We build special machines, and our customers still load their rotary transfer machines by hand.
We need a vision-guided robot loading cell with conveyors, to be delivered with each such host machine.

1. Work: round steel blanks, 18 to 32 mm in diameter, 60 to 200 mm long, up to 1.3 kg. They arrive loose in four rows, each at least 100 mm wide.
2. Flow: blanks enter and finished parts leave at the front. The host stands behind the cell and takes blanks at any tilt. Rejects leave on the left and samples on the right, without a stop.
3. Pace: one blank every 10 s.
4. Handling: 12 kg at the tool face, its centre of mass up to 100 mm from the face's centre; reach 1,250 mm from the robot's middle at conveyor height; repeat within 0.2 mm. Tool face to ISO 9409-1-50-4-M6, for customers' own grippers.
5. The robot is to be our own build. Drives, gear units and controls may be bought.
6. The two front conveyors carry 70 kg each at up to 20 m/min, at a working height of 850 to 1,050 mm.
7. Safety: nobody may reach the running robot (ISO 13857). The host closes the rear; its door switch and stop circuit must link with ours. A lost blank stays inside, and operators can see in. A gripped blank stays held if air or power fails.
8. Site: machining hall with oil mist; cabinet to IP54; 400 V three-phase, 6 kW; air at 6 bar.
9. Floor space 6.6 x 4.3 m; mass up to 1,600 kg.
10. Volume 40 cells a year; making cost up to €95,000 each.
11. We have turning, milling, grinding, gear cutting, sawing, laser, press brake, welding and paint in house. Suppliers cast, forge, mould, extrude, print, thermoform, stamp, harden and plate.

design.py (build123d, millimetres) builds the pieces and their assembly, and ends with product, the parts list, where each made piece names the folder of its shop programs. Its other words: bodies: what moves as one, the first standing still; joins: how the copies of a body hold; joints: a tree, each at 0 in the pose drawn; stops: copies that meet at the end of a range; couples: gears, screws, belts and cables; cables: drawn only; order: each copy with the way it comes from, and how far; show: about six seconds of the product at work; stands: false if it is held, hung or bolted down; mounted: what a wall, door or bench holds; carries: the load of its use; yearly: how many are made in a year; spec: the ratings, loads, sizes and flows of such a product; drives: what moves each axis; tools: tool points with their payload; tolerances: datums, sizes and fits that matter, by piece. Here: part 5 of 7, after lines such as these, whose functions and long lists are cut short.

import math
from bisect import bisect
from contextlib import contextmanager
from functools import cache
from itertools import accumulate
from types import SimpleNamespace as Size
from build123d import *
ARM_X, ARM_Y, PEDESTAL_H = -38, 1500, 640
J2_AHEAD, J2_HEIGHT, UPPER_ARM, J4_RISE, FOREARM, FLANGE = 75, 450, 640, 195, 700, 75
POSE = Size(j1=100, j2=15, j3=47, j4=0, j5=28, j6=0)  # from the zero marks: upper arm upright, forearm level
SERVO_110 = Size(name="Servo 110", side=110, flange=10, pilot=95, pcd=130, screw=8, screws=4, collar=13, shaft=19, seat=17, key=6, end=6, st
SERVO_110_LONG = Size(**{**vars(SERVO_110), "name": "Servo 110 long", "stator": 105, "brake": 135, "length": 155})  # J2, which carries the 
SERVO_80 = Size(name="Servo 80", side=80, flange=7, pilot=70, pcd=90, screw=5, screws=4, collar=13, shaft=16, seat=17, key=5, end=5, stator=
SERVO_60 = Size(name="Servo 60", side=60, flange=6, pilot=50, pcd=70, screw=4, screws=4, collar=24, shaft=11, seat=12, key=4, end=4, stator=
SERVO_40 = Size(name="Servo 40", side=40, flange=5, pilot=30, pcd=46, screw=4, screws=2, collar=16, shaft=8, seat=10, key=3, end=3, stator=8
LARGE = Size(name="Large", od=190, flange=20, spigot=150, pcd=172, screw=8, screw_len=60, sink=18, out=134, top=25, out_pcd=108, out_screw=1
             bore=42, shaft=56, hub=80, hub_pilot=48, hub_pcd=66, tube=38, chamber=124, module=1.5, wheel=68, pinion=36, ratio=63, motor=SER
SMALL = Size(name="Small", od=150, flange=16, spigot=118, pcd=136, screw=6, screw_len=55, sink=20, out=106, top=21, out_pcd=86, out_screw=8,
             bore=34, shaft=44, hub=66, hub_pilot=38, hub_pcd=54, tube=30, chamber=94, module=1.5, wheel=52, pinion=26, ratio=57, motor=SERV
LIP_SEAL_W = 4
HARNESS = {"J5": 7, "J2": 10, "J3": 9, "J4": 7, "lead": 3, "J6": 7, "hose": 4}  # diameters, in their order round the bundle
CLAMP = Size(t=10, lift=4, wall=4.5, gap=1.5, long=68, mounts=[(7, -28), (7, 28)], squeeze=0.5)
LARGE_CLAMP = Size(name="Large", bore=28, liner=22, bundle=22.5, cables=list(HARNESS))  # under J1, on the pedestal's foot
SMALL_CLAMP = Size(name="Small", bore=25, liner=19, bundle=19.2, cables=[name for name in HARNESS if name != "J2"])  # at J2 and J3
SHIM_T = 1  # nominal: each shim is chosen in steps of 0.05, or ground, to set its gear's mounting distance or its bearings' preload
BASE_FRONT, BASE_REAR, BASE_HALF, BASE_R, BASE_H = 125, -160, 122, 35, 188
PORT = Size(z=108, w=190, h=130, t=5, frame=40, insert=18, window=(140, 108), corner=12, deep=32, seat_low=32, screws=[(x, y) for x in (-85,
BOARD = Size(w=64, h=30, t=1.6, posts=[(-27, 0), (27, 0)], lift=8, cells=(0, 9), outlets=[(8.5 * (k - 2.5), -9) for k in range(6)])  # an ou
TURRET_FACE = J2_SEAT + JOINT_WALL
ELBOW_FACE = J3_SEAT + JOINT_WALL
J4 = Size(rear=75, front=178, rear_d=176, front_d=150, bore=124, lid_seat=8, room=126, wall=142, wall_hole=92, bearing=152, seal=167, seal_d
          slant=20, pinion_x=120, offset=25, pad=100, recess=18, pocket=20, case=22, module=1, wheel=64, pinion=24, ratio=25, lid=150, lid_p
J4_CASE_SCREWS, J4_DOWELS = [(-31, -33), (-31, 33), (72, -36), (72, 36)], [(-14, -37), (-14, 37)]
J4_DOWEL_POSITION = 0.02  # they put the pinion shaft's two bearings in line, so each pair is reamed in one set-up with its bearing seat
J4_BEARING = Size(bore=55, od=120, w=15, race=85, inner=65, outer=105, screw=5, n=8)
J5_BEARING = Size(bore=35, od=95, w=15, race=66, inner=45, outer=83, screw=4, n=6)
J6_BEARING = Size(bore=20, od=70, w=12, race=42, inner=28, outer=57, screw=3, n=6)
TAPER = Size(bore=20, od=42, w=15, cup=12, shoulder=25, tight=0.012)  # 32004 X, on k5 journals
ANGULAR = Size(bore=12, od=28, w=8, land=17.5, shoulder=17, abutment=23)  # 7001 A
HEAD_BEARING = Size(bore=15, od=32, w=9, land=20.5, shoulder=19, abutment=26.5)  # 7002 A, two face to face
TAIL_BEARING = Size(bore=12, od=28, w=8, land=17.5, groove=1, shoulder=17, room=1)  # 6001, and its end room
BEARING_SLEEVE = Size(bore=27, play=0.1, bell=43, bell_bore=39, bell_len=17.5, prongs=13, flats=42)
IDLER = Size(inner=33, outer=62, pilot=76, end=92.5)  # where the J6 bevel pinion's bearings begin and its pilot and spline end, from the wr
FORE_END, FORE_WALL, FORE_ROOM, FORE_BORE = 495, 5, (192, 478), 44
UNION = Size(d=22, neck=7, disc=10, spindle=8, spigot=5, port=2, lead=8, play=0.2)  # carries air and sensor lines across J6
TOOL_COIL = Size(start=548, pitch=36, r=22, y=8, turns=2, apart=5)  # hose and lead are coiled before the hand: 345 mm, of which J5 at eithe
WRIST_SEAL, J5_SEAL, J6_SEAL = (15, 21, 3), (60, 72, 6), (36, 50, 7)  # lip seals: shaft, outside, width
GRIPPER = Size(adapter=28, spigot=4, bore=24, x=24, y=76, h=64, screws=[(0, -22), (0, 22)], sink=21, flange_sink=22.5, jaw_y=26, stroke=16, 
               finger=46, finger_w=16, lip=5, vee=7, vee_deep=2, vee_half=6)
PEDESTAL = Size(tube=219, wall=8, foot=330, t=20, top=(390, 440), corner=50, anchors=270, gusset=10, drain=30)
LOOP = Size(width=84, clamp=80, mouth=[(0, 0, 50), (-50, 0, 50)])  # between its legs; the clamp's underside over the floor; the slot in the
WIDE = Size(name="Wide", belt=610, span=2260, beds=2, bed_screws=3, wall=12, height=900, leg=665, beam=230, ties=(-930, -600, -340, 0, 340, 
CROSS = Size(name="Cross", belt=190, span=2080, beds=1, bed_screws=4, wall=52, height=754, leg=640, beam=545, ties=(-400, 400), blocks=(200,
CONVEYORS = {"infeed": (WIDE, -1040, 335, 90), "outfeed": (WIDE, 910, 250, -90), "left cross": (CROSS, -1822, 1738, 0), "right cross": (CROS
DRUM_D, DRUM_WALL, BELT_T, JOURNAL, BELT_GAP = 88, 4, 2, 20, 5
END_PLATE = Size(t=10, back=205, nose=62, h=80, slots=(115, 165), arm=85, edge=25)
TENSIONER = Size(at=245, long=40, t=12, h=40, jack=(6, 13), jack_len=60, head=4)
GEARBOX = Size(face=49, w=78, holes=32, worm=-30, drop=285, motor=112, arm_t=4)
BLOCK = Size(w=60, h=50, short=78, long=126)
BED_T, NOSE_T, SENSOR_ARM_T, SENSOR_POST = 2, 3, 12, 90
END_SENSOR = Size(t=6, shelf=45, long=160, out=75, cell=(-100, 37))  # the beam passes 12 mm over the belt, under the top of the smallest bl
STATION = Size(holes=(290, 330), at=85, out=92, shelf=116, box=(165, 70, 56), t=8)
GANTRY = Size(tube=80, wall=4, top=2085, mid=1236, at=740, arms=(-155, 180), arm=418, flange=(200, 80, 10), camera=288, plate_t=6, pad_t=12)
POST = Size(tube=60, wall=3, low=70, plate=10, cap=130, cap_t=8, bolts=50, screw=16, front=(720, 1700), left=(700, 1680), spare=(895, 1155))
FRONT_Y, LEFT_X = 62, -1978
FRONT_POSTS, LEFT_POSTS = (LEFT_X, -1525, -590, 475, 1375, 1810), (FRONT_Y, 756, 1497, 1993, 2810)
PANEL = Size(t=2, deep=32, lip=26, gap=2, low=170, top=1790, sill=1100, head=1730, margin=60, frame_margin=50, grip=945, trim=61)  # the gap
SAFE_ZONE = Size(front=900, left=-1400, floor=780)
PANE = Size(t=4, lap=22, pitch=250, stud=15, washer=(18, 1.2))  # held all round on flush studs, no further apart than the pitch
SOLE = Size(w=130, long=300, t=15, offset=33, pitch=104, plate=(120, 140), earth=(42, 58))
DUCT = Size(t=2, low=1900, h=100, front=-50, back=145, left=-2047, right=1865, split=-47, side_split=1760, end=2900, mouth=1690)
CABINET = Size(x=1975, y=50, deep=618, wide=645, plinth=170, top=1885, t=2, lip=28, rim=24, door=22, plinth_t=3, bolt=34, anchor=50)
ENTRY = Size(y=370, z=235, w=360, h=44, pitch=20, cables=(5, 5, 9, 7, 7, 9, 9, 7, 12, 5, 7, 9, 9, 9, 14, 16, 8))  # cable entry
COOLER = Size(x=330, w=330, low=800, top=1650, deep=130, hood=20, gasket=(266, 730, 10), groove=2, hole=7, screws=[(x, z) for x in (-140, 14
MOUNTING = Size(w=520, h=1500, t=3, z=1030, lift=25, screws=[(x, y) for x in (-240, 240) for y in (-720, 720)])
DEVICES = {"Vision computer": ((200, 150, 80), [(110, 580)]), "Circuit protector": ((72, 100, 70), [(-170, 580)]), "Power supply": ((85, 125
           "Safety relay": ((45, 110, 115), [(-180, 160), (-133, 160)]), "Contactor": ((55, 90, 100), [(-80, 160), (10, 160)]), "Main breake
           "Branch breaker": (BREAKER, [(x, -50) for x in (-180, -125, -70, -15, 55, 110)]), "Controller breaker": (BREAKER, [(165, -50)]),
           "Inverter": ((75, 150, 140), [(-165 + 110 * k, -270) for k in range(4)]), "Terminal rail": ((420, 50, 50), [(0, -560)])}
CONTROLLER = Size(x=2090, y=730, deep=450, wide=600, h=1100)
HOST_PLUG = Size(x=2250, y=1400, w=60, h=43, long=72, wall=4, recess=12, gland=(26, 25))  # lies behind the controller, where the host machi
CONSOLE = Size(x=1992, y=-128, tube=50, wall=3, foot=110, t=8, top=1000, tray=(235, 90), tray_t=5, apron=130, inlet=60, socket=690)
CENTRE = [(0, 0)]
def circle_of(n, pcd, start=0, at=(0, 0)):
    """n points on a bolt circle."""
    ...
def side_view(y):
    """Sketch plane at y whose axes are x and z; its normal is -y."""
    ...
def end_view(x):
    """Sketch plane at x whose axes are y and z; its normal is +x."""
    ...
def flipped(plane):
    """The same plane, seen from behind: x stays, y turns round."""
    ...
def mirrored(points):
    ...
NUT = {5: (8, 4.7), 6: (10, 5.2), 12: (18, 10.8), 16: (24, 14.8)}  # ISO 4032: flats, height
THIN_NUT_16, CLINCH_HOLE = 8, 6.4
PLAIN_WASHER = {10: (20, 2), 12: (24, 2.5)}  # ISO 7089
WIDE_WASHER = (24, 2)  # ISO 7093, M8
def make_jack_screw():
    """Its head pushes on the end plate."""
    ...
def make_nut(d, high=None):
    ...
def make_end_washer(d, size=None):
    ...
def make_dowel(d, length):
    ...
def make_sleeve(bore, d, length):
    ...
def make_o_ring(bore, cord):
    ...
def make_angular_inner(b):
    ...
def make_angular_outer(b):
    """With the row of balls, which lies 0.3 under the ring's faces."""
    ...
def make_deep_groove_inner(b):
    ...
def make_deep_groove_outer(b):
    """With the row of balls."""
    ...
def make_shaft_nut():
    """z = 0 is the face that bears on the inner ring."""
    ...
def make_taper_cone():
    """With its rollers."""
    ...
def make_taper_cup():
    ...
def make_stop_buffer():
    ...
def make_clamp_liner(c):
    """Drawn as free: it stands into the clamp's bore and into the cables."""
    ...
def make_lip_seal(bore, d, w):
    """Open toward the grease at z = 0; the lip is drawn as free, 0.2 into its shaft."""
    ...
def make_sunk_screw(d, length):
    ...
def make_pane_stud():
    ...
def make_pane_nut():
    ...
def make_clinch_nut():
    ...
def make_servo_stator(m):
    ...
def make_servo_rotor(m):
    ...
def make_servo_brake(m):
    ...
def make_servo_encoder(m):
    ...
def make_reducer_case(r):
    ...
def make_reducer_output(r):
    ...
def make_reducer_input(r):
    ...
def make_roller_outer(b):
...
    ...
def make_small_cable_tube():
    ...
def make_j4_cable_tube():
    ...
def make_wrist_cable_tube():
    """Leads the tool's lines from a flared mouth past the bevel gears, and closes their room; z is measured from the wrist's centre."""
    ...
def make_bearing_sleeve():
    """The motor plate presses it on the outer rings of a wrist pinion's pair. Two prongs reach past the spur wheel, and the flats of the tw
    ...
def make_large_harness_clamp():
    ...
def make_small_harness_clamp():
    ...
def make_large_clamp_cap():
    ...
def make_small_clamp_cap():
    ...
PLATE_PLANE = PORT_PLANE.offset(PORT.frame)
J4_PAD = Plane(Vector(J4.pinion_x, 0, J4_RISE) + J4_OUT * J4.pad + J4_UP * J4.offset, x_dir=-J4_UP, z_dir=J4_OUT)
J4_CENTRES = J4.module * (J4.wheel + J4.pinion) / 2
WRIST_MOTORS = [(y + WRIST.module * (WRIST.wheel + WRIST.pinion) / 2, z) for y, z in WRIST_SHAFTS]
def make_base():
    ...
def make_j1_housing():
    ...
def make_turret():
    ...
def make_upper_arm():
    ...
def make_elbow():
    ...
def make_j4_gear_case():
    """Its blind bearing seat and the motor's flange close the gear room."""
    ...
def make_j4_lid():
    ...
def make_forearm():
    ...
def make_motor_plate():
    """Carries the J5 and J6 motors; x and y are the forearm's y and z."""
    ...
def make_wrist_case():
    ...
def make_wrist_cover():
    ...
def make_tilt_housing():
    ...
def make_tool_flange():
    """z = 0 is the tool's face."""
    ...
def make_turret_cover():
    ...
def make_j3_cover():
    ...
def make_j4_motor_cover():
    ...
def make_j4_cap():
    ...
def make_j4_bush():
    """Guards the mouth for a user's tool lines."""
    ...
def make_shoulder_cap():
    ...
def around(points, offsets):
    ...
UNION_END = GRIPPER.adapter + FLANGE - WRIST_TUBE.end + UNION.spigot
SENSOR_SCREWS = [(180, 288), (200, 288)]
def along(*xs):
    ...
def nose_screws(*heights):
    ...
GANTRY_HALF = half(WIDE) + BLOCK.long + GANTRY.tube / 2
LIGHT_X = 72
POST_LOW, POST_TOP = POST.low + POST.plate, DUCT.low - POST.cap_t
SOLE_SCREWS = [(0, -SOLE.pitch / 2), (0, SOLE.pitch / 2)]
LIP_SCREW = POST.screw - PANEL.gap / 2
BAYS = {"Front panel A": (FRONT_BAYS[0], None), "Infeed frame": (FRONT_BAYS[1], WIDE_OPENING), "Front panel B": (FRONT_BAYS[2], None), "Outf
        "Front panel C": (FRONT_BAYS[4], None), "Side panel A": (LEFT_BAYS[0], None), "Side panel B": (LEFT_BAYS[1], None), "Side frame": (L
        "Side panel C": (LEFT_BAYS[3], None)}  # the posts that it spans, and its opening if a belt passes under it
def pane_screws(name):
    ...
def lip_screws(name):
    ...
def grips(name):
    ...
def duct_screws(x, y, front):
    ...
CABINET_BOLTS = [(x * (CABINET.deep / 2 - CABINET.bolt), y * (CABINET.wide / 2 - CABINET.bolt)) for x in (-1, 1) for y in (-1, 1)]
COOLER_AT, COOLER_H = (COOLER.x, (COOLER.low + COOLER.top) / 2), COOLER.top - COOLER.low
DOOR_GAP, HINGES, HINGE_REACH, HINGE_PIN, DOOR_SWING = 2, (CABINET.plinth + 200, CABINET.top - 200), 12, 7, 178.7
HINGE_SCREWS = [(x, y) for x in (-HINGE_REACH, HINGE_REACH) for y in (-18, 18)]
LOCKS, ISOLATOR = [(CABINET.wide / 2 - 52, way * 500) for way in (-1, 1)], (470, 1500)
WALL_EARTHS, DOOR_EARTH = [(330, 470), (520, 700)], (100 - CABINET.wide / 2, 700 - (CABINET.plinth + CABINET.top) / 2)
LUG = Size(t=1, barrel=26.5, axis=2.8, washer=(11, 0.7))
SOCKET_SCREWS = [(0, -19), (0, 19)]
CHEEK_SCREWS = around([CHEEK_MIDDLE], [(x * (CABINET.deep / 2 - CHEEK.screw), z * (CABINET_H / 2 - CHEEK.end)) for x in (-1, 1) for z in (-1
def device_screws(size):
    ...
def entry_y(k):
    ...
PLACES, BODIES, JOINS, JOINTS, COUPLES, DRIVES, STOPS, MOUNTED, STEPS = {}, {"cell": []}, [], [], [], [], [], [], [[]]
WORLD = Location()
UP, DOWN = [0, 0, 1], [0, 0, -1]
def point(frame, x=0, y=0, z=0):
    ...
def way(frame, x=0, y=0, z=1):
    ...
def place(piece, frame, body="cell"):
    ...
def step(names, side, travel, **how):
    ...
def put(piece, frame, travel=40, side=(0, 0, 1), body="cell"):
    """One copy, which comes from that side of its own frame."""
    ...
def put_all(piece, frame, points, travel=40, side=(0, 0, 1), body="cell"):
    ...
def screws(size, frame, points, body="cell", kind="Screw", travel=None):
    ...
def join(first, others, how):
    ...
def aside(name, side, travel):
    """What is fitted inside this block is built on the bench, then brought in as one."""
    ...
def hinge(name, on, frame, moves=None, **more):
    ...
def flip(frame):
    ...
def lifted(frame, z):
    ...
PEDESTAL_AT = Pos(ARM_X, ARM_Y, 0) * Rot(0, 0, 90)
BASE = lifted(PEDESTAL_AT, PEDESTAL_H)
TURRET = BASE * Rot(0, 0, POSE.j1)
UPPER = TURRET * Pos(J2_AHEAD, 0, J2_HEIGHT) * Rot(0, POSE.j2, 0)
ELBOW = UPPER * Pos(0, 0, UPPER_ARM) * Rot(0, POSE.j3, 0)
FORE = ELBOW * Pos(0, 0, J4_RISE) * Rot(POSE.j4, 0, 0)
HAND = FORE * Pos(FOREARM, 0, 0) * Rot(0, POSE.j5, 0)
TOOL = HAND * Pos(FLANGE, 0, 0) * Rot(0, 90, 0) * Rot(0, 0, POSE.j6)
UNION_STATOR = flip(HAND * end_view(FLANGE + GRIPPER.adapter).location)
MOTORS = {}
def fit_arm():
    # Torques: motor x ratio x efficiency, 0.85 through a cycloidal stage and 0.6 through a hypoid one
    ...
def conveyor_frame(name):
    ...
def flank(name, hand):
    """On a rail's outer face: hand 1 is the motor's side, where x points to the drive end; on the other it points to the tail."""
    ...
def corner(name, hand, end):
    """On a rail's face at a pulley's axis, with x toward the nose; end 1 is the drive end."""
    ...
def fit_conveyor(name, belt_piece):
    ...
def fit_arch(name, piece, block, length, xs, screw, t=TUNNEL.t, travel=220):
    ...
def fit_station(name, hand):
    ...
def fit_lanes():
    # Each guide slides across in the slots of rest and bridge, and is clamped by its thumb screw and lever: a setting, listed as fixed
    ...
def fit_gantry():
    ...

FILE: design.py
def fit_conveyors():
    for name, belt_piece in (("left cross", "Cross belt"), ("right cross", "Cross belt"), ("infeed", "White belt"), ("outfeed", "Blue belt")):
        fit_conveyor(name, belt_piece)
    fit_lanes()
    nose = conveyor_frame("outfeed") * Pos(WIDE.span / 2 + END_PLATE.nose, 0)
    put("Nose guard", nose, 90, (1, 0, 0))
    screws("4x12", nose * end_view(NOSE_T).location, nose_screws(-END_PLATE.edge), kind="Button screw")
    for name, front in (("infeed", -1), ("outfeed", 1)):
        fit_arch(name, "Wide tunnel", "Short block", BLOCK.short, [-front * WIDE.blocks[0], front * WIDE.blocks[1]], "8x100")
    fit_arch("right cross", "Cross tunnel", "Long block", BLOCK.long, CROSS.blocks, "8x150")
    fit_arch("left cross", "Side tunnel", "Short block", BLOCK.short, [-x for x in CROSS.blocks], "8x100", travel=380)
    stations = [fit_station(name, hand) for name, hand in (("infeed", -1), ("outfeed", 1), ("left cross", -1))]
    arm = flank("left cross", -1) * Pos(-CROSS.span / 2, 0)
    put("Sensor arm", arm)
    screws("8x30", lifted(arm, SENSOR_ARM_T), along(TENSIONER.at - 10, TENSIONER.at + 10))
    put_all("Sensor post", flip(arm), mirrored(SENSOR_SCREWS))  # bring the cell over the middle of the belt
    cell = arm * Pos(*(sum(v) / 2 for v in zip(*SENSOR_SCREWS)), -SENSOR_POST)
    put("Photocell", flip(cell))
    screws("4x20", flip(lifted(cell, -14)), along(-10, 10), kind="Button screw")
    s, bracket = END_SENSOR, flank("outfeed", -1) * Pos(TENSIONER.at - WIDE.span / 2, 0)
    put("Sensor bracket", bracket)
    screws("8x20", lifted(bracket, s.t), along(-10, 10))
    put("Photocell", end_cell := bracket * Pos(s.cell[0], s.shelf + s.t, s.cell[1]) * Rot(-90, 0, 0))
    screws("4x20", lifted(end_cell, 14), along(-10, 10), kind="Button screw")
    return stations, (flip(cell), end_cell)


# ---------------------------------------------------------------- guard
def wall_frame(name):
    middle, face = sum(BAYS[name][0]) / 2, POST.tube / 2 + PANEL.deep
    if name.startswith("Side"):
        return Plane((LEFT_X - face, middle, 0), x_dir=(0, 1, 0), z_dir=(1, 0, 0)).location
    return Plane((middle, FRONT_Y - face, 0), x_dir=(-1, 0, 0), z_dir=(0, 1, 0)).location


def fit_guard():
    shifts = {LEFT_X: -22, FRONT_POSTS[-1]: 22}
    posts = [(Pos(x, FRONT_Y), Pos(x + shifts.get(x, 0), FRONT_Y)) for x in FRONT_POSTS] + [(Pos(LEFT_X, y), Pos(LEFT_X, y) * Rot(0, 0, -90)) for y in LEFT_POSTS[1:]]
    MOUNTED.extend(step([place("Sole plate", sole) for _, sole in posts], UP, 40))
    step([place("Post sleeve", sole * Pos(*at, SOLE.t)) for _, sole in posts for at in SOLE_SCREWS], UP, 40)
    for k, (post, sole) in enumerate(posts, 1):
        with aside(f"post {k}", [-1, 0, 0], 180):
            tube = put("Post", lifted(post, POST_LOW))
            join(tube, [put("Post base", lifted(sole, POST.low), side=(0, 0, -1)), put("Post cap", lifted(post, POST_TOP))], "weld")
        if k <= len(FRONT_POSTS):  # lowered beside its conveyor, then slid in under the stand
            belt_x = min((CONVEYORS[name][1] for name in ("infeed", "outfeed")), key=lambda x: abs(x - post.position.X))
            STEPS[-1][-1] = {"put": [f"@post {k}"], "path": [[math.copysign(140, post.position.X - belt_x), 0, 0], [0, 0, DUCT.low]]}
    for wall in (posts[:len(FRONT_POSTS)], posts[len(FRONT_POSTS):]):
        for at in SOLE_SCREWS:  # down past the post's cap, then in under it
            for piece, z in (("Washer M12", POST_LOW), ("Screw M12x80", POST_LOW + PLAIN_WASHER[12][1])):
                STEPS[-1].append({"put": [place(piece, sole * Pos(*at, z)) for _, sole in wall], "path": [[0, 0, 90], [30 * v for v in way(wall[0][1], *at, 0)], [0, 0, DUCT.low]]})
    lug = posts[len(FRONT_POSTS) - 1][1] * Pos(*SOLE.earth, POST_LOW) * Rot(0, 0, 90)
    for piece, z in (("Earth lug", 0), ("Toothed washer", LUG.t), ("Button screw M6x10", LUG.t + LUG.washer[1])):
        STEPS[-1].append({"put": [place(piece, lifted(lug, z))], "path": [[0, 0, 30], [0, 40, 0], [0, 0, DUCT.low]]})
    return lug


def fit_panels():
    inside = PANEL.deep + POST.wall

    def clinch(sheet, frame, spots, out):
        nuts = [place("Clinch nut", flip(frame * Pos(*spot, PANEL.deep - PANEL.t))) for spot in spots]
        STEPS[-1].append({"put": nuts, "path": [[5 * v for v in way(frame, z=-1)], out]})
        join(sheet, nuts, "press")

    for name in BAYS:
        frame = wall_frame(name)
        with aside(name, way(frame, z=-1), 100):
            sheet = put(name, frame)
            for side in (-1, 1):
                clinch(sheet, frame, [spot for spot in lip_screws(name) if spot[0] * side < 0], [90 * v for v in way(frame, side, 0, 0)])
            join(sheet, put_all("Pane stud", frame, pane_screws(name), 30, (0, 0, -1)), "press")
            put(f"{name} pane", lifted(frame, PANEL.t), 60)
            put_all("Pane nut", lifted(frame, PANEL.t + PANE.t), pane_screws(name), 50)
            if grips(name):
                join(sheet, put_all("Grip", frame, grips(name), side=(0, 0, -1)), "snap")
        if BAYS[name][1]:  # lowered over its belt in front of the post caps, then pushed home
            STEPS[-1][-1] = {"put": ["@" + name], "path": [[40 * v for v in way(frame, z=-1)], [0, 0, 1500]]}
        screws("5x12", lifted(frame, inside), lip_screws(name), travel=80)
    for x, turn in ((LEFT_X - PANEL.gap / 2, 0), (FRONT_POSTS[-1] + PANEL.gap / 2, 180)):
        frame = Plane((x, FRONT_Y - POST.tube / 2 - PANEL.deep, 0), x_dir=(-1, 0, 0), z_dir=(0, 1, 0)).location
        spots = [(-LIP_SCREW if turn else LIP_SCREW, z) for z in POST.front]
        with aside(f"end trim {turn}", way(frame, z=-1), 100):
            clinch(put("End trim", frame * Pos(0, (PANEL.low + PANEL.top) * turn / 180) * Rot(0, 0, turn)), frame, spots, [0, 0, PANEL.top])
        screws("5x12", lifted(frame, inside), spots, travel=80)
    for piece in ("Front duct left", "Front duct right", "Side duct front", "Side duct rear"):
        put(piece, Pos(0, 0, DUCT.low), 120)
    screws("8x12", Pos(0, 0, DUCT.low + DUCT.t), [p for x in FRONT_POSTS for p in duct_screws(x, FRONT_Y, True)] + [p for y in LEFT_POSTS[1:] for p in duct_screws(LEFT_X, y, False)],
           kind="Button screw", travel=120)


# ---------------------------------------------------------------- cabinet and console
CABINET_AT = Pos(CABINET.x, CABINET.y)
PENDANT_SOCKET = Pos(CONSOLE.x, CONSOLE.y, CONSOLE.t + CONSOLE.socket) * side_view(-CONSOLE.tube / 2).location
MAINS_PLUG = Plane((2850, (CABINET.y + CABINET.wide + CONTROLLER.y) / 2, 34), x_dir=(0, 0, 1), z_dir=(1, 0, 0)).location
MOUNTING_AT = CABINET_AT * end_view(CABINET.t + MOUNTING.lift).location * Pos(CABINET.wide / 2, MOUNTING.z)


def through_door(piece, frame, lift):
    for x, y in CABINET_BOLTS:
        STEPS[-1].append({"put": [place(piece, frame * Pos(x, y))], "path": [[0, 0, lift], [0, -y, 0], [CABINET.deep + 30, 0, 0]]})


def fit_earth_stud(frame, body_="cell", leave=()):
    """A screw through a sheet, with a lug between two nuts; z points into the cabinet. The paint is masked under it."""
    screws("6x16", flip(frame), CENTRE, body_, "Button screw")
    nut = lifted(frame, CABINET.t + LUG.washer[1])
    lug = lifted(nut, NUT[6][1])
    for piece, at in (("Toothed washer", lifted(frame, CABINET.t)), ("Nut M6", nut), ("Earth lug", lug), ("Toothed washer", lifted(lug, LUG.t)), ("Nut M6", lifted(lug, LUG.t + LUG.washer[1]))):
        STEPS[-1].append({"put": [place(piece, at, body_)], "path": [[90 * v for v in way(frame)], *leave]})
    return lug


def fit_door():
    c = CABINET
    door = CABINET_AT * Plane((c.deep + DOOR_GAP + c.door, c.wide / 2, (c.plinth + c.top) / 2), x_dir=(0, -1, 0), z_dir=(-1, 0, 0)).location
    leaves = [CABINET_AT * flipped(side_view(c.wide)).location * Pos(c.deep + DOOR_GAP / 2, -z) for z in HINGES]
    holes = lambda side: [(x, y) for x, y in HINGE_SCREWS if x * side > 0]
    nuts = lambda side, body_: [place("Nut M5", leaf * Pos(*at, -c.t - NUT[5][1]), body_) for leaf in leaves for at in holes(side)]
    locks = dict(zip(("lower lock", "upper lock"), (door * Pos(*at) for at in LOCKS)))
    STEPS[-1].append({"put": nuts(-1, "cell"), "path": [[0, -2 * c.lip, 0], [100, 0, 0]]})
    with aside("door", way(door, z=-1), 120):
        sheet = put("Door", door, body="door")
        step(nuts(1, "door"), way(door), 40)
        join(put("Door gasket", door, body="door"), sheet, "glue")
        lug = fit_earth_stud(door * Pos(*DOOR_EARTH) * Rot(0, 0, -90), "door")
        for name, frame in locks.items():
            parts = step([place("Lock housing", frame, "door"), place("Lock wing", frame, name)], way(frame, z=-1), 50)
            put("Lock nut", lifted(frame, c.t), body="door")
            put("Lock cam", frame, body=name)
            hinge(name, "door", frame, range=[0, 90], holds_by=parts)
    STEPS[-1][-1] = {"put": ["@door"], "path": [[0, 25, 0], [120, 0, 0]]}  # it is hung with its locks open
    for leaf in leaves:
        step([place("Hinge frame leaf", leaf), place("Hinge door leaf", leaf, "door")], way(leaf), 20)
        for side, body_ in ((-1, "cell"), (1, "door")):
            screws("5x12", lifted(leaf, 4), holes(side), body_, "Button screw")
    hinge("door", "cell", Pos(lifted(leaves[0], HINGE_PIN).position), range=[0, DOOR_SWING], after=dict.fromkeys(locks, 90), holds_by=["Lock cam-1", "Cabinet shell-1"])
    STOPS.append({"joint": "door", "at": DOOR_SWING, "between": ["Lock wing-1", "Robot controller-1"]})
    return lug


def fit_cabinet():
    # The corners of the folded sheets are welded shut, and cheek, roof and each screw through a wall are bedded in sealant
    c, m = CABINET, MOUNTING
    middle, far_wall, out = CABINET_AT * Pos(c.deep / 2, c.wide / 2), CABINET_AT * side_view(c.wide).location, [[c.deep, 0, 0]]
    with aside("cabinet", UP, 100):
        shell = put("Cabinet shell", CABINET_AT)
        join(shell, put_all("Clinch nut", CABINET_AT * flipped(side_view(c.t)).location, mirrored(CHEEK_SCREWS), 60), "press")
        join(shell, far := put("Cabinet side", CABINET_AT, 60, (0, 1, 0)), "weld")
        for frame in (lifted(middle, c.plinth), flip(lifted(middle, c.top))):
            join(put("Cabinet end", frame, side=(0, 0, -1)), [shell, far], "weld")
        MOUNTED.append(put("Plinth", flip(lifted(middle, c.plinth))))
        through_door("Screw M12x20", lifted(middle, c.plinth + c.t), 50)
        put_all("Nut M12", lifted(middle, c.plinth - c.plinth_t - NUT[12][1]), CABINET_BOLTS, 190, (0, 0, -1))
        put("Cabinet roof", lifted(middle, c.top))
        step([place("Eye bolt", middle * Pos(*at, c.top + c.t) * Rot(0, 0, turn)) for at, turn in zip(CABINET_BOLTS, (70, 10, 100, 75))], UP, 40)
        through_door("Nut M12", lifted(middle, c.top - c.t - NUT[12][1]), -50)
        join(put("Entry grommet", CABINET_AT * end_view(0).location * Pos(ENTRY.y, ENTRY.z), side=(0, 0, -1)), shell, "snap")
        put("Cabinet cheek", CABINET_AT, side=(0, -1, 0))
        screws("5x8", cheek := CABINET_AT * side_view(-c.t).location, CHEEK_SCREWS, kind="Button screw")
        wall = cheek * Pos(*COOLER_AT)
        with aside("cooler", way(wall), 40):
            cooler, _ = step([place("Cooler", wall), place("Cooler grille", lifted(wall, COOLER.deep - 22))], way(wall), 40)
            join(put("Cooler gasket", wall, side=(0, 0, -1)), cooler, "glue")
        screws("6x12", flip(lifted(wall, -c.t)), COOLER.screws)
        put_all("Plate sleeve", lifted(MOUNTING_AT, -m.lift), m.screws, 640)
        with aside("mounting plate", way(MOUNTING_AT), 640):
            plate, holes = put("Mounting plate", MOUNTING_AT), [p for size, spots in DEVICES.values() for p in around(spots, device_screws(size))]
            join(plate, put_all("Clinch nut", flip(MOUNTING_AT), mirrored(holes), 20), "press")
            for name, (size, spots) in DEVICES.items():
                put_all(name, lifted(MOUNTING_AT, m.t), spots)
            screws("5x8", lifted(MOUNTING_AT, m.t + 3), holes, kind="Button screw")
        screws("6x40", flip(lifted(MOUNTING_AT, -m.lift - c.t)), m.screws, kind="Button screw")
        put_all("Nut M6", lifted(MOUNTING_AT, m.t), m.screws, 620)
        lugs = [fit_earth_stud(far_wall * Pos(*at) * Rot(0, 0, turn), leave=out) for at, turn in zip(WALL_EARTHS, (180, -90))]
        put("Isolator handle", far_wall * Pos(*ISOLATOR), side=(0, 0, -1))
        STEPS[-1].append({"put": [place("Isolator", far_wall * Pos(*ISOLATOR))], "path": [[0, -50, 0], *out]})
    lugs.append(fit_door())
    MOUNTED.append(put("Robot controller", Pos(CONTROLLER.x, CONTROLLER.y), 100))  # stands by its weight
    floor = Pos(CONSOLE.x, CONSOLE.y)
    with aside("console", [0, -1, 0], 200):
        MOUNTED.append(foot := put("Console foot", floor))
        join(post := put("Console post", lifted(floor, CONSOLE.t)), foot, "weld")
        join(put("Console tray", lifted(floor, CONSOLE.top - CONSOLE.tray_t)), post, "weld")
        put("Pendant socket", PENDANT_SOCKET)
        screws("3x8", lifted(PENDANT_SOCKET, 3), SOCKET_SCREWS, kind="Button screw")
        join(put("Inlet grommet", lifted(floor, CONSOLE.t + CONSOLE.inlet) * flipped(side_view(CONSOLE.tube / 2)).location), post, "snap")
    put("Mains plug", MAINS_PLUG, side=(1, 0, 0))
    put("Host plug", end_view(HOST_PLUG.x).location * Pos(HOST_PLUG.y, HOST_PLUG.h / 2), side=(0, 1, 0))
    return lugs


STATIONS, PHOTOCELLS = fit_conveyors()
fit_arm()
CAMERAS = fit_gantry()
GUARD_LUG = fit_guard()
fit_panels()
CABINET_LUGS = fit_cabinet()


# ================================================================ cables; a way is a list of corners (body, point)
CABLES = []


def on(body_, frame, *points):
    return [(body_, (frame * Pos(*p)).position) for p in points]


def fixed(*points):
    return on("cell", WORLD, *points)


def beside(way_, shift):
    """A way that runs parallel to another; shift is square to its first stretch."""
    heads = [(b - a).normalized() for (_, a), (_, b) in zip(way_, way_[1:])]
    out = []
    for (body_, corner_), before, after in zip(way_, heads[:1] + heads, heads + heads[-1:]):
        mitre = shift - before * (shift.dot(after) / (1 + before.dot(after)))
        out.append((body_, corner_ + mitre))
        shift = mitre - after * mitre.dot(after)
    return out


def lay(d, way_, bend=5, finish="black rubber"):
    """A cable along a way, with its corners rounded to so many diameters; at a corner on no body it hangs free."""
    legs = [b - a for (_, a), (_, b) in zip(way_, way_[1:])]
    halves = [0, *(math.tan(math.radians(a.get_angle(b)) / 2) for a, b in zip(legs, legs[1:])), 0]
    room = [(leg.length - 2) / max(a + b, 0.01) for leg, a, b in zip(legs, halves, halves[1:])]
    spot = lambda body_, at, leg: [body_, [round(v, 2) for v in at], [round(v, 4) for v in leg.normalized()]]
    through = [spot(*way_[0], legs[0])]
    for k, (body_, corner_) in enumerate(way_[1:-1], 1):
        reach = max(min(bend * d, room[k - 1], room[k]) * halves[k], 1)
        through += [spot(body_, corner_ + leg.normalized() * side * reach, leg) for side, leg in ((-1, legs[k - 1]), (1, legs[k])) if body_]
    CABLES.append({"d": d, "finish": finish, "through": through + [spot(*way_[-1], legs[-1])]})


def in_clamp(c, name):
    """Where a cable lies in a clamp: against the liner and both its neighbours."""
    sizes = [HARNESS[cable] for cable in c.cables]
    radii = [(c.bundle - d) / 2 for d in sizes]
    steps = [math.acos((r * r + s * s - (d + e) ** 2 / 4) / (2 * r * s)) for d, e, r, s in zip(sizes, sizes[1:] + sizes[:1], radii, radii[1:] + radii[:1])]
    k = c.cables.index(name)
    return Vector(0, radii[k], 0).rotate(Axis.Z, 360 * sum(steps[:k]) / sum(steps))


def in_pedestal(name, top):
    """Down the column, round on the foot and up through the clamp. From there to top it hangs free, wound about the axis as far as J1 stands off its zero."""
    r, low = LOOP.width / 2, LOOP.clamp + CLAMP.t
    wound = lambda share: in_clamp(LARGE_CLAMP, name).rotate(Axis.Z, (share - 1) * POSE.j1)
    bow = circle_of(12, LOOP.width / math.cos(math.radians(15)), 195, (-r, PEDESTAL.t + LARGE_CLAMP.bundle / 2 + r))[:6]
    loop = on("cell", PEDESTAL_AT, (-LOOP.width, 0, PEDESTAL_H / 2), *((x, 0, z) for x, z in bow), (0, 0, low))
    return beside(loop[::-1], wound(0))[::-1] + [(None, lifted(PEDESTAL_AT, low + share * (top - low)).position + wound(share)) for share in (0.1, 0.9)]


def lay_harness():
    """One hybrid cable to each motor, and the gripper's air and sensor lead, through the hollow axes."""
    held = CLAMP.lift + CLAMP.t / 2
    trunk = [*on("cell", BASE, (0, 0, 0)), *on("turret", TURRET, (0, 0, 346), (88, 10, 367), (130, 64, 398), (J2_AHEAD, 68, J2_HEIGHT), (J2_AHEAD, TURRET_FACE + held, J2_HEIGHT)),
             *on("upper arm", UPPER, (0, -160, 0), (-38, -154, 130), (-74, -150, 320), (-55, -140, 505), (0, -148, UPPER_ARM)),
             *on("elbow", ELBOW, (0, ELBOW_FACE + held, 0), (0, 42, 0), (-4, 34, 52), (24, 16, 88))]
    to_turret = lambda name: in_pedestal(name, trunk[1][1].Z) + beside(trunk, in_clamp(LARGE_CLAMP, name))[1:4]
    strand = lambda name: to_turret(name) + beside(trunk, in_clamp(SMALL_CLAMP, name))[4:]
    back, level = BASE_REAR - PORT.frame - PORT.t + PORT.insert, PORT.z + PORT.plugs[0][1]
    pins = {"J1": 47, "J2": 36, "J3": 25, "J4": -23, "J5": -31, "J6": -39, "hose": -45.5, "lead": -50}
    # They pass over each other under the J1 motor, where all but its own turn down into the pedestal
    lows = {"J1": (-96, 47, 17), "J2": (-78, 24, -2), "J3": (-50, 18, -16), "J4": (-42, 12, -46), "J5": (-86, -16, 0), "J6": (-76, -22, -6), "hose": (-78, -28, 0), "lead": (-54, -18, 2)}
    start = lambda name: on("cell", BASE, (back, pins[name], level), (back + 18, pins[name], level), lows[name])
    plug = lambda axis, reach: on(MOTORS[axis].on, MOTORS[axis].socket, (-reach, 0, 0), (0, 0, 0))
    to_forearm = lambda y: [*on("elbow", ELBOW, (61, 11 + y, 104), (61, y, J4_RISE)), *on("forearm", FORE, (200, y, 0))]
    pad, sizes = ELBOW * J4_PAD.location * Pos(0, 0, J4.case), {"J1": HARNESS["J2"], **HARNESS}
    lay(sizes["J1"], start("J1") + on("cell", BASE, (-33, 12, lows["J1"][2]), (-33, 12, BASE_H - SERVO_110.brake - 14)), 3.5)
    lay(sizes["J2"], start("J2") + to_turret("J2") + on("turret", TURRET, (138, 114, 425)) + plug("J2", 55), 3.5)
    lay(sizes["J3"], start("J3") + strand("J3")[:-2] + plug("J3", 44), 3.5)
    lay(sizes["J4"], start("J4") + strand("J4") + on("elbow", ELBOW, (34, 92, 128)) + on("elbow", pad, (-16, 76, 12), (-16, 8, 12), (-6, 0, 70)) + plug("J4", 1)[1:], 3.5)
    for axis, lane, (motor_y, z) in zip(("J5", "J6"), (8, -8), WRIST_MOTORS):  # the loop in the forearm lets the wrist be plugged in outside it
        loop = [(x, y, z) for x, y in ((255, 25), (352, 25), (352, -20), (285, -20), (285, motor_y - 17), (FORE_END - SERVO_40.brake - 14, motor_y - 17))]
        lay(sizes[axis], start(axis) + strand(axis) + to_forearm(lane) + on("forearm", FORE, *loop), 3.5)
    c = TOOL_COIL
    for name, y, ahead, finish in (("hose", UNION.port, 0, "blue plastic"), ("lead", -UNION.port, c.apart, "black rubber")):  # each ends in the union's stator
        coil = [(c.start + ahead + c.pitch * k / 4, *spot) for k, spot in enumerate(circle_of(4, 2 * math.sqrt(2) * c.r, -45, (c.y + y, 0)) * c.turns)]
        way_ = on("forearm", FORE, (c.start + ahead - 14, y, 0), *coil) + on("hand", HAND, (-58, y, 0)) + on("hand", UNION_STATOR, (y, 0, UNION_END))
        lay(sizes[name], start(name) + strand(name) + to_forearm(y) + way_, 24 / sizes[name], finish)
    lay(sizes["lead"], on("tool", TOOL, (0, UNION.lead, GRIPPER.adapter - UNION.neck), (0, UNION.lead, GRIPPER.adapter)))  # from the slip rings to the jaw sensor
    # Two-core leads from the cells to the backup board, and from its outlets to the battery pair of each motor's cable, where that is opened behind its connector
    board, plug_top, high = flip(BASE * PLATE_PLANE.location * Pos(*PORT.cells)), BOARD.lift + BOARD.t + 6, 26
    lay(2, on("cell", board, (0, 0, -PORT.t), (0, 0, 4), (0, 26, 4), (0, 26, high), (*BOARD.cells, high), (*BOARD.cells, plug_top)), finish="grey plastic")
    for axis, outlet in zip(pins, BOARD.outlets):
        joint = [(back + 2, pins[axis], level + sizes[axis] / 2 + up) for up in (12, 0)]
        lay(2, on("cell", board, (*outlet, plug_top), (*outlet, high + 4)) + on("cell", BASE, (back + 17, pins[axis], level + 30), *joint), finish="grey plastic")


FLOOR_RUN = [(1800, 1090), (1480, 1270), (540, 1335), (160, 1330), (-124, 1300), (-430, 1400)]
FRONT_RUN = 420  # lies behind the front guard


def on_floor(d, *points):
    return fixed(*((x, y, d / 2) for x, y in points))


def from_cabinet(d, k):
    """From terminal k through the cable entry down to the floor."""
    x, y = CABINET.x, CABINET.y + ENTRY.y + entry_y(k)
    terminal = MOUNTING_AT * Pos(*DEVICES["Terminal rail"][1][0], 20)
    return fixed((terminal.position.X, y, terminal.position.Z - 25), (x + 115, y, ENTRY.z), (x - 90, y, ENTRY.z), (x - 130 - 12 * k, y, d / 2))


def rising(d, frame, *points):
    """Straight up from the floor to the first of these corners."""
    way_ = on("cell", frame, *points)
    return on_floor(d, tuple(way_[0][1])[:2]) + way_


def tucked(d, x, y, way_):
    """A rising way that leaves the floor at x, y instead, and runs forward under a wide belt."""
    first, under = way_[1][1], WIDE.height - 105
    return on_floor(d, (x, y)) + fixed((x, y, under), (x, first.Y, under), (first.X, first.Y, under)) + way_[1:]

def lay_cell():
    run = lambda d, lane, count=6: on_floor(d, *((x, y - 13 * lane) for x, y in FLOOR_RUN[:count]))
    motor = lambda name: rising(9, lifted(corner(name, 1, 1), GEARBOX.face + GEARBOX.w / 2), *((GEARBOX.worm - GEARBOX.motor / 2 - 24, y, 0) for y in (-300, -188)))[::2]
    station = lambda box: rising(7, box, (-140, -75, -20), (-140, 0, 28), (-STATION.box[0] / 2, 0, 28))
    socket = lambda y: fixed((CONTROLLER.x - 110, y, 150), (CONTROLLER.x, y, 150))
    for lane, (x, y) in enumerate(PORT.plugs):  # the arm's two cables
        gland = on("cell", BASE * PLATE_PLANE.location * Pos(x, y, PORT.t + 36), (0, -150, 50), (0, -39, 0))
        foot = gland[0][1]
        lay(16, socket(1130 - 40 * lane)[::-1] + on_floor(16, (1830, 1240 - 40 * lane), (1490, 1390 - 40 * lane), (540, 1390 - 20 * lane), (260, 1375 - 20 * lane), (foot.X, foot.Y)) + gland)
    lay(9, from_cabinet(9, 12) + run(9, 0) + motor("left cross"))
    lay(9, from_cabinet(9, 11) + run(9, 1, 5) + motor("infeed"))
    lay(9, from_cabinet(9, 13) + on_floor(9, (1740, 1000), (1900, 1440)) + motor("right cross"))
    lay(9, from_cabinet(9, 2) + on_floor(9, (620, FRONT_RUN - 90), (620, -230), (470, -300), (410, -800)) + motor("outfeed")[1:])
    lay(7, from_cabinet(7, 3) + on_floor(7, (600, FRONT_RUN - 70), (600, -210), (440, -280)) + station(STATIONS[1]))
    lay(7, from_cabinet(7, 4) + on_floor(7, (-1150, FRONT_RUN - 40)) + tucked(7, -1150, -200, station(STATIONS[0])))
    lay(7, from_cabinet(7, 10) + run(7, 2) + on_floor(7, (-800, 1738), (-2620, 1738)) + station(STATIONS[2]))
    lay(5, from_cabinet(5, 9) + run(5, 3) + on_floor(5, (-560, 1900)) + rising(5, PHOTOCELLS[0], (50, 40, -50 - SENSOR_POST), (50, 0, -SENSOR_POST), (50, 0, 7), (17, 0, 7)))
    lay(5, from_cabinet(5, 1) + on_floor(5, (1050, FRONT_RUN - 110)) + tucked(5, 1050, -280, rising(5, PHOTOCELLS[1], (50, -70, 0), (50, 0, 7), (17, 0, 7))))
    leg, beam = CONVEYORS["infeed"][1] - GANTRY_HALF - GANTRY.tube / 2, CONVEYORS["infeed"][2] + GANTRY.at
    for k, plate in enumerate(CAMERAS):
        y, top = beam + 12 * k, GANTRY.top - GANTRY.tube - 25 - 12 * k
        lay(9, from_cabinet(9, 5 + k) + on_floor(9, (leg - 30, FRONT_RUN + 20 * k), (leg - 30, y))
            + fixed((leg - 12, y, 1350), (leg - 55, y, 1700), (leg - 15, y + 30, top - 60), (leg + 30, beam + 110, top)) + on("cell", plate, (0, -190, -50), (0, -28, -50)))
        lay(6, on("cell", plate, (LIGHT_X, -75, 24), (LIGHT_X + 10, -185, 24), (LIGHT_X + 40, -170, -50), (LIGHT_X + 30, 0, -50), (28, 0, -50)))
    lay(14, from_cabinet(14, 14) + on_floor(14, (1790, 860)) + socket(900))
    lay(8, from_cabinet(8, 16) + on_floor(8, (1700, 900)) + socket(960))  # stop circuit
    lay(7, from_cabinet(7, 7) + on_floor(7, (1650, 600), (1670, 940)) + socket(1010), finish="#2e7d32 plastic")  # network
    host = HOST_PLUG
    lay(12, from_cabinet(12, 8) + on_floor(12, (1960, host.y), (host.x - 180, host.y)) + fixed((host.x - 60, host.y, host.h / 2), (host.x, host.y, host.h / 2)))  # the host's door, stops and handshake
    gap = MAINS_PLUG.position
    lay(16, from_cabinet(16, 15)[:3] + on_floor(16, (1860, gap.Y), (2750, gap.Y)) + fixed((gap.X, gap.Y, gap.Z)))
    inlet = CONSOLE.t + CONSOLE.inlet
    lay(6, socket(820)[::-1] + on_floor(6, (1935, 760), (1935, 10)) + fixed((CONSOLE.x, CONSOLE.y + 70, inlet), (CONSOLE.x, CONSOLE.y - 14, inlet)) + on("cell", PENDANT_SOCKET, (0, 0, -38), (0, 0, -10)))


def lay_cabinet():
    """Looms of 12 mm (6 mm2) to the main breaker, 10 mm (4 mm2) behind it and 8 mm (1.5 mm2) behind the 6 A breakers."""
    rail_top = DEVICES["Terminal rail"][1][0][1] + 25

    def stub(name, k, side, z, shift=12, rise=40):
        """Out of a device's upper (1) or lower (-1) terminals."""
        (_, h, _), spots = DEVICES[name]
        return [(spots[k][0] + shift, spots[k][1] + side * (h / 2 + reach), z) for reach in (0, rise)]

    def loom(d, start, end):
        lay(d, on("cell", MOUNTING_AT, *start, *end[::-1]), 3.5, "grey plastic")

    # Main breaker, contactors, branch breakers, inverters and terminals follow each other down the plate
    loom(10, stub("Main breaker", 0, -1, 54, -30), stub("Contactor", 1, -1, 54))
    loom(10, stub("Contactor", 1, 1, 60), stub("Contactor", 0, 1, 60))
    for k, (x, _) in enumerate(DEVICES["Inverter"][1]):
        loom(10, stub("Contactor", 0, -1, 16 + 11 * k), stub("Branch breaker", k, 1, 16 + 11 * k))
        loom(8, stub("Branch breaker", k, -1, 40 + 10 * (k % 2)), stub("Inverter", k, 1, 40 + 10 * (k % 2)))
        loom(8, stub("Inverter", k, -1, 16)[:1], [(x + 12, rail_top, 16)])
    for name, k, d, z, lane in (("Branch breaker", 4, 8, 16, 12), ("Branch breaker", 5, 8, 16, 104), ("Controller breaker", 0, 10, 28, 116)):  # cooler, power supply and controller
        loom(10, stub("Main breaker", 0, -1, z, lane // 4 + 8), stub(name, k, 1, z))
        loom(d, stub(name, k, -1, z), [(lane, rail_top, z), (lane, stub("Inverter", 0, 1, z)[1][1], z)])
    loom(6, stub("Power supply", 0, 1, 45), stub("Circuit protector", 0, -1, 45))
    # The other looms run down the plate's edges to the terminals
    edges = {-1: [("Circuit protector", 0, 8), ("Power supply", 0, 8), ("Safety relay", 0, 6), ("Contactor", 0, 4), ("Safety relay", 1, 6)], 1: [("Vision computer", 0, 8), ("Controller rack", 0, 8), ("Contactor", 1, 4), ("Main breaker", 0, 12)]}
    for side, looms in edges.items():
        for n, (name, k, d) in enumerate(looms):
            start, edge = stub(name, k, 1, z := 11 + 8 * n, 16 * side, rise=50), side * (238 + 4 * n)
            loom(d, start + [(edge, start[1][1], z)], [(side * 198, rail_top, z), (side * 198, rail_top + 70, z), (edge, rail_top + 150, z)])
    terminal = lambda x: on("cell", MOUNTING_AT, (x, rail_top, 25), (x, rail_top + 70, 60), (x, rail_top + 110, 300))
    lay(9, terminal(-30) + on("cell", CABINET_AT, (COOLER.x, 150, COOLER_AT[1] - 230), (COOLER.x, -CABINET.t, COOLER_AT[1] - 230)))
    for x, side in ((34, 1), (-12, -1)):
        switch, behind = ISOLATOR[0] + 16 * side, CABINET.wide - 200
        lay(12, terminal(x) + on("cell", CABINET_AT, (switch, behind, 800), (switch, behind, ISOLATOR[1]), (switch, CABINET.wide - 72, ISOLATOR[1])))


def lay_earth():
    """6 mm2 from the earth terminals to the cabinet and to the guard, and a slack strap to the door."""
    into = lambda body_, lug, reach: on(body_, lug, (reach, 0, LUG.axis), (LUG.barrel, 0, LUG.axis))
    (wide, _, _), [(_, y)] = DEVICES["Terminal rail"]
    wall, strap, door = CABINET_LUGS
    for way_ in (on("cell", MOUNTING_AT, (wide / 2, y, 15), (300, y, 15)) + into("cell", wall, 110), into("cell", strap, 260)[::-1] + into("door", door, 260),
                 from_cabinet(5, 0)[:3] + into("cell", GUARD_LUG, 150)):
        lay(5, way_, finish="#9acd32 plastic")


lay_harness()
lay_cell()
lay_cabinet()
lay_earth()


# ================================================================ the cycle
def over(x, y, z, turn=0):
    assert x > SAFE_ZONE.left and y > SAFE_ZONE.front and z > SAFE_ZONE.floor
    heading = math.degrees(math.atan2(y - ARM_Y, x - ARM_X))
    r, h = math.hypot(x - ARM_X, y - ARM_Y) - J2_AHEAD, z + FLANGE + GRIPPER.adapter + GRIPPER.h + GRIPPER.finger - PEDESTAL_H - J2_HEIGHT
    far, rise, fore = math.hypot(r, h), math.degrees(math.atan2(h, r)), math.hypot(FOREARM, J4_RISE)
    angle = lambda near, other: math.degrees(math.acos((near**2 + far**2 - other**2) / (2 * near * far)))
    j2, dip = 90 - rise - angle(UPPER_ARM, fore), math.degrees(math.atan2(J4_RISE, FOREARM)) - rise + angle(fore, UPPER_ARM)
    return {name: round(v, 1) for name, v in (("J1", (heading + 90) % 360 - 180 - POSE.j1), ("J2", j2 - POSE.j2), ("J3", dip - j2 - POSE.j3), ("J4", 0), ("J5", 90 - dip - POSE.j5), ("J6", turn))}


BLANK = 22
GRIPPED = round(GRIPPER.jaw_y - GRIPPER.lip + GRIPPER.vee_deep - BLANK / 2 * math.hypot(1, GRIPPER.vee_deep / GRIPPER.vee_half), 1)
PICK, SET_DOWN, BELT_TOP, CLEAR_OF_BELT = (-900, 1400), (880, 1230), WIDE.height + DRUM_D / 2 + BELT_T + 4, 1180
SHOW = [
    {"move": {**over(*PICK, BELT_TOP + 110, 40), "infeed drive": 360}, "seconds": 0.7},
    {"move": over(*PICK, BELT_TOP, 40), "seconds": 0.4},
    {"move": {"jaw A": GRIPPED, "jaw B": GRIPPED}, "seconds": 0.2},
    {"move": over(PICK[0] + 100, PICK[1], CLEAR_OF_BELT, 40), "seconds": 0.4},
    {"move": {"J1": -100, "J2": 5, "J3": -45, "J4": 80, "J5": 20, "J6": 180, "left cross drive": -360}, "seconds": 1.0},  # offers the blank to the machine at the open rear
    {"move": over(*SET_DOWN, CLEAR_OF_BELT, -90), "seconds": 1.0},
    {"move": over(*SET_DOWN, BELT_TOP, -90), "seconds": 0.4},
    {"move": {"jaw A": 0, "jaw B": 0}, "seconds": 0.2},
    {"move": over(*SET_DOWN, CLEAR_OF_BELT, -90), "seconds": 0.4},
    {"move": {**over(PICK[0] + 100, PICK[1], CLEAR_OF_BELT), "outfeed drive": 540, "right cross drive": 540}, "seconds": 1.3},
]


def unit(name, material, finish, grams):
    return {"bought": name, "material": material, "finish": finish, "grams": grams}


def j4_dowel_holes(face):
    """The joint face is the datum; its normal points out of the piece."""
    return {"general": "ISO 2768-mK", "datums": [point(face.location, J4_CENTRES, J4_DOWELS[1][1])],
            "features": [{"at": point(face.location, *spot, -4), "size": "H7", "position": J4_DOWEL_POSITION} for spot in J4_DOWELS]}


def copies(shape, piece):
    return [frame * shape for frame in PLACES[piece]]


if __name__ == "__main__":
    assembly = Compound(children=[
        *copies(make_angular_inner(ANGULAR), "Bearing 7001 inner"),  # Bearing 7001 inner
        *copies(make_angular_outer(ANGULAR), "Bearing 7001 outer"),  # Bearing 7001 outer
        *copies(make_angular_inner(HEAD_BEARING), "Bearing 7002 inner"),  # Bearing 7002 inner
        *copies(make_angular_outer(HEAD_BEARING), "Bearing 7002 outer"),  # Bearing 7002 outer
        *copies(make_deep_groove_inner(TAIL_BEARING), "Bearing 6001 inner"),  # Bearing 6001 inner
        *copies(make_deep_groove_outer(TAIL_BEARING), "Bearing 6001 outer"),  # Bearing 6001 outer
        *copies(make_shaft_nut(), "Shaft nut"),  # Shaft nut
        *copies(make_taper_cone(), "Bearing 32004 inner"),  # Bearing 32004 inner
        *copies(make_taper_cup(), "Bearing 32004 outer"),  # Bearing 32004 outer
        *copies(make_end_washer(8, WIDE_WASHER), "Washer M8"),  # Washer M8
        *copies(make_nut(5), "Nut M5"),  # Nut M5
        *copies(make_pane_stud(), "Pane stud"),  # Pane stud
        *copies(make_pane_nut(), "Pane nut"),  # Pane nut
        *copies(make_nut(6), "Nut M6"),  # Nut M6
        *copies(make_nut(12), "Nut M12"),  # Nut M12
        *copies(make_dowel(8, 20), "Dowel 8x20"),  # Dowel 8x20
        *copies(make_dowel(6, 12), "Dowel 6x12"),  # Dowel 6x12
        *copies(make_dowel(5, 16), "Dowel 5x16"),  # Dowel 5x16
        *copies(make_dowel(5, 30), "Dowel 5x30"),  # Dowel 5x30
        *copies(make_o_ring(LARGE.spigot - 4, 2.5), "Large O-ring"),  # Large O-ring
        *copies(make_o_ring(SMALL.spigot - 4, 2.5), "Small O-ring"),  # Small O-ring
        *copies(make_nut(16, THIN_NUT_16), "Thin nut M16"),  # Thin nut M16
        *copies(make_end_washer(10, PLAIN_WASHER[10]), "Washer M10"),  # Washer M10
        *copies(make_end_washer(12, PLAIN_WASHER[12]), "Washer M12"),  # Washer M12
        *copies(make_sunk_screw(3, 8), "Bed screw"),  # Bed screw
        *copies(make_sunk_screw(6, 40), "Tie screw"),  # Tie screw
        *copies(make_jack_screw(), "Jack screw"),  # Jack screw
        *copies(make_clinch_nut(), "Clinch nut"),  # Clinch nut
        *copies(make_sleeve(BEARING_SLEEVE.bore, HEAD_BEARING.od - 0.2, SHIM_T), "Head shim"),  # Head shim
        *copies(make_sleeve(30.1, TAPER.od - 0.2, SHIM_T), "Cup shim"),  # Cup shim
        *copies(make_sleeve(ANGULAR.bore + 0.1, 17.8, SHIM_T), "Shaft shim"),  # Shaft shim
        *copies(make_sleeve(ANGULAR.bore + 0.1, ANGULAR.shoulder, IDLER.outer - IDLER.inner - ANGULAR.w), "Bearing spacer"),  # Bearing spacer
        *copies(make_lip_seal(LARGE.tube, LARGE.tube + 10, LIP_SEAL_W), "Large tube seal"),  # Large tube seal
        *copies(make_lip_seal(SMALL.tube, SMALL.tube + 10, LIP_SEAL_W), "Small tube seal"),  # Small tube seal
        *copies(make_lip_seal(J4.tube, J4.tube_seal, LIP_SEAL_W), "J4 tube seal"),  # J4 tube seal
        *copies(make_lip_seal(*WRIST_SEAL), "Wrist tube seal"),  # Wrist tube seal
        *copies(make_servo_stator(SERVO_110), "Servo 110 stator"),  # Servo 110 stator
        *copies(make_servo_rotor(SERVO_110), "Servo 110 rotor"),  # Servo 110 rotor
        *copies(make_servo_brake(SERVO_110), "Servo 110 brake"),  # Servo 110 brake
        *copies(make_servo_encoder(SERVO_110), "Servo 110 encoder"),  # Servo 110 encoder
        *copies(make_servo_stator(SERVO_110_LONG), "Servo 110 long stator"),  # Servo 110 long stator
        *copies(make_servo_rotor(SERVO_110_LONG), "Servo 110 long rotor"),  # Servo 110 long rotor
        *copies(make_servo_brake(SERVO_110_LONG), "Servo 110 long brake"),  # Servo 110 long brake
        *copies(make_servo_encoder(SERVO_110_LONG), "Servo 110 long encoder"),  # Servo 110 long encoder
        *copies(make_servo_stator(SERVO_80), "Servo 80 stator"),  # Servo 80 stator
        *copies(make_servo_rotor(SERVO_80), "Servo 80 rotor"),  # Servo 80 rotor
        *copies(make_servo_brake(SERVO_80), "Servo 80 brake"),  # Servo 80 brake
        *copies(make_servo_encoder(SERVO_80), "Servo 80 encoder"),  # Servo 80 encoder
        *copies(make_servo_stator(SERVO_60), "Servo 60 stator"),  # Servo 60 stator
        *copies(make_servo_rotor(SERVO_60), "Servo 60 rotor"),  # Servo 60 rotor
        *copies(make_servo_brake(SERVO_60), "Servo 60 brake"),  # Servo 60 brake
        *copies(make_servo_encoder(SERVO_60), "Servo 60 encoder"),  # Servo 60 encoder
        *copies(make_servo_stator(SERVO_40), "Servo 40 stator"),  # Servo 40 stator
        *copies(make_servo_rotor(SERVO_40), "Servo 40 rotor"),  # Servo 40 rotor
        *copies(make_servo_brake(SERVO_40), "Servo 40 brake"),  # Servo 40 brake
        *copies(make_servo_encoder(SERVO_40), "Servo 40 encoder"),  # Servo 40 encoder
        *copies(make_reducer_case(LARGE), "Large reducer case"),  # Large reducer case
        *copies(make_reducer_output(LARGE), "Large reducer output"),  # Large reducer output
        *copies(make_reducer_input(LARGE), "Large reducer input"),  # Large reducer input
        *copies(make_reducer_case(SMALL), "Small reducer case"),  # Small reducer case
        *copies(make_reducer_output(SMALL), "Small reducer output"),  # Small reducer output
        *copies(make_reducer_input(SMALL), "Small reducer input"),  # Small reducer input
        *copies(make_roller_outer(J4_BEARING), "J4 bearing outer ring"),  # J4 bearing outer ring
        *copies(make_roller_inner(J4_BEARING), "J4 bearing inner ring"),  # J4 bearing inner ring
        *copies(make_roller_outer(J5_BEARING), "J5 bearing outer ring"),  # J5 bearing outer ring
        *copies(make_roller_inner(J5_BEARING), "J5 bearing inner ring"),  # J5 bearing inner ring
        *copies(make_roller_outer(J6_BEARING), "J6 bearing outer ring"),  # J6 bearing outer ring
        *copies(make_roller_inner(J6_BEARING), "J6 bearing inner ring"),  # J6 bearing inner ring
        *copies(make_j4_ring_gear(), "J4 ring gear"),  # J4 ring gear
        *copies(make_j4_hypoid_pinion(), "J4 hypoid pinion"),  # J4 hypoid pinion
        *copies(make_j5_ring_gear(), "J5 ring gear"),  # J5 ring gear
        *copies(make_j5_hypoid_pinion(), "J5 hypoid pinion"),  # J5 hypoid pinion
        *copies(make_j6_ring_gear(), "J6 ring gear"),  # J6 ring gear
        *copies(make_j6_hypoid_pinion(), "J6 hypoid pinion"),  # J6 hypoid pinion
        *copies(make_j6_bevel_pinion(), "J6 bevel pinion"),  # J6 bevel pinion
        *copies(make_j6_bevel_gear(), "J6 bevel gear"),  # J6 bevel gear
        *copies(make_j4_seal(), "J4 seal"),  # J4 seal
        *copies(make_lip_seal(*J5_SEAL), "J5 seal"),  # J5 seal
        *copies(make_lip_seal(*J6_SEAL), "J6 seal"),  # J6 seal
        *copies(make_sleeve(J4.journal - J4.sleeve_tight, J4.sleeve, J4.journal_len - 1), "J4 seal sleeve"),  # J4 seal sleeve
        *copies(make_stop_buffer(), "Stop buffer"),  # Stop buffer
        *copies(make_large_harness_clamp(), "Large harness clamp"),  # Large harness clamp
        *copies(make_small_harness_clamp(), "Small harness clamp"),  # Small harness clamp
        *copies(make_large_clamp_cap(), "Large clamp cap"),  # Large clamp cap
        *copies(make_small_clamp_cap(), "Small clamp cap"),  # Small clamp cap
        *copies(make_clamp_liner(LARGE_CLAMP), "Large clamp liner"),  # Large clamp liner
        *copies(make_clamp_liner(SMALL_CLAMP), "Small clamp liner"),  # Small clamp liner
        *copies(make_sleeve(4.3, 8, CLAMP.lift), "Clamp sleeve"),  # Clamp sleeve
        *copies(make_j4_gear_shim(), "J4 gear shim"),  # J4 gear shim
        *copies(make_j5_gear_shim(), "J5 gear shim"),  # J5 gear shim
        *copies(make_j6_gear_shim(), "J6 gear shim"),  # J6 gear shim
        *copies(make_large_pinion(), "Large pinion"),  # Large pinion
        *copies(make_small_pinion(), "Small pinion"),  # Small pinion
        *copies(make_j4_pinion(), "J4 pinion"),  # J4 pinion
        *copies(make_wrist_pinion(), "Wrist pinion"),  # Wrist pinion
        *copies(make_large_centre_gear(), "Large centre gear"),  # Large centre gear
        *copies(make_small_centre_gear(), "Small centre gear"),  # Small centre gear
        *copies(make_large_cable_tube(), "Large cable tube"),  # Large cable tube
        *copies(make_small_cable_tube(), "Small cable tube"),  # Small cable tube
        *copies(make_j4_cable_tube(), "J4 cable tube"),  # J4 cable tube
        *copies(make_wrist_cable_tube(), "Wrist cable tube"),  # Wrist cable tube
        *copies(make_bearing_sleeve(), "Bearing sleeve"),  # Bearing sleeve
        *copies(make_base(), "Base"),  # Base
        *copies(make_j1_housing(), "J1 housing"),  # J1 housing
        *copies(make_turret(), "Turret"),  # Turret
        *copies(make_upper_arm(), "Upper arm"),  # Upper arm
        *copies(make_elbow(), "Elbow"),  # Elbow
        *copies(make_j4_gear_case(), "J4 gear case"),  # J4 gear case
        *copies(make_j4_lid(), "J4 lid"),  # J4 lid
        *copies(make_forearm(), "Forearm"),  # Forearm
        *copies(make_motor_plate(), "Motor plate"),  # Motor plate
        *copies(make_wrist_case(), "Wrist case"),  # Wrist case
        *copies(make_wrist_cover(), "Wrist cover"),  # Wrist cover
        *copies(make_tilt_housing(), "Tilt housing"),  # Tilt housing
        *copies(make_tool_flange(), "Tool flange"),  # Tool flange
        *copies(make_turret_cover(), "Turret cover"),  # Turret cover
        *copies(make_j3_cover(), "J3 cover"),  # J3 cover
        *copies(make_j4_motor_cover(), "J4 motor cover"),  # J4 motor cover
        *copies(make_j4_cap(), "J4 cap"),  # J4 cap
        *copies(make_j4_bush(), "J4 bush"),  # J4 bush
        *copies(make_shoulder_cap(), "Shoulder cap"),  # Shoulder cap
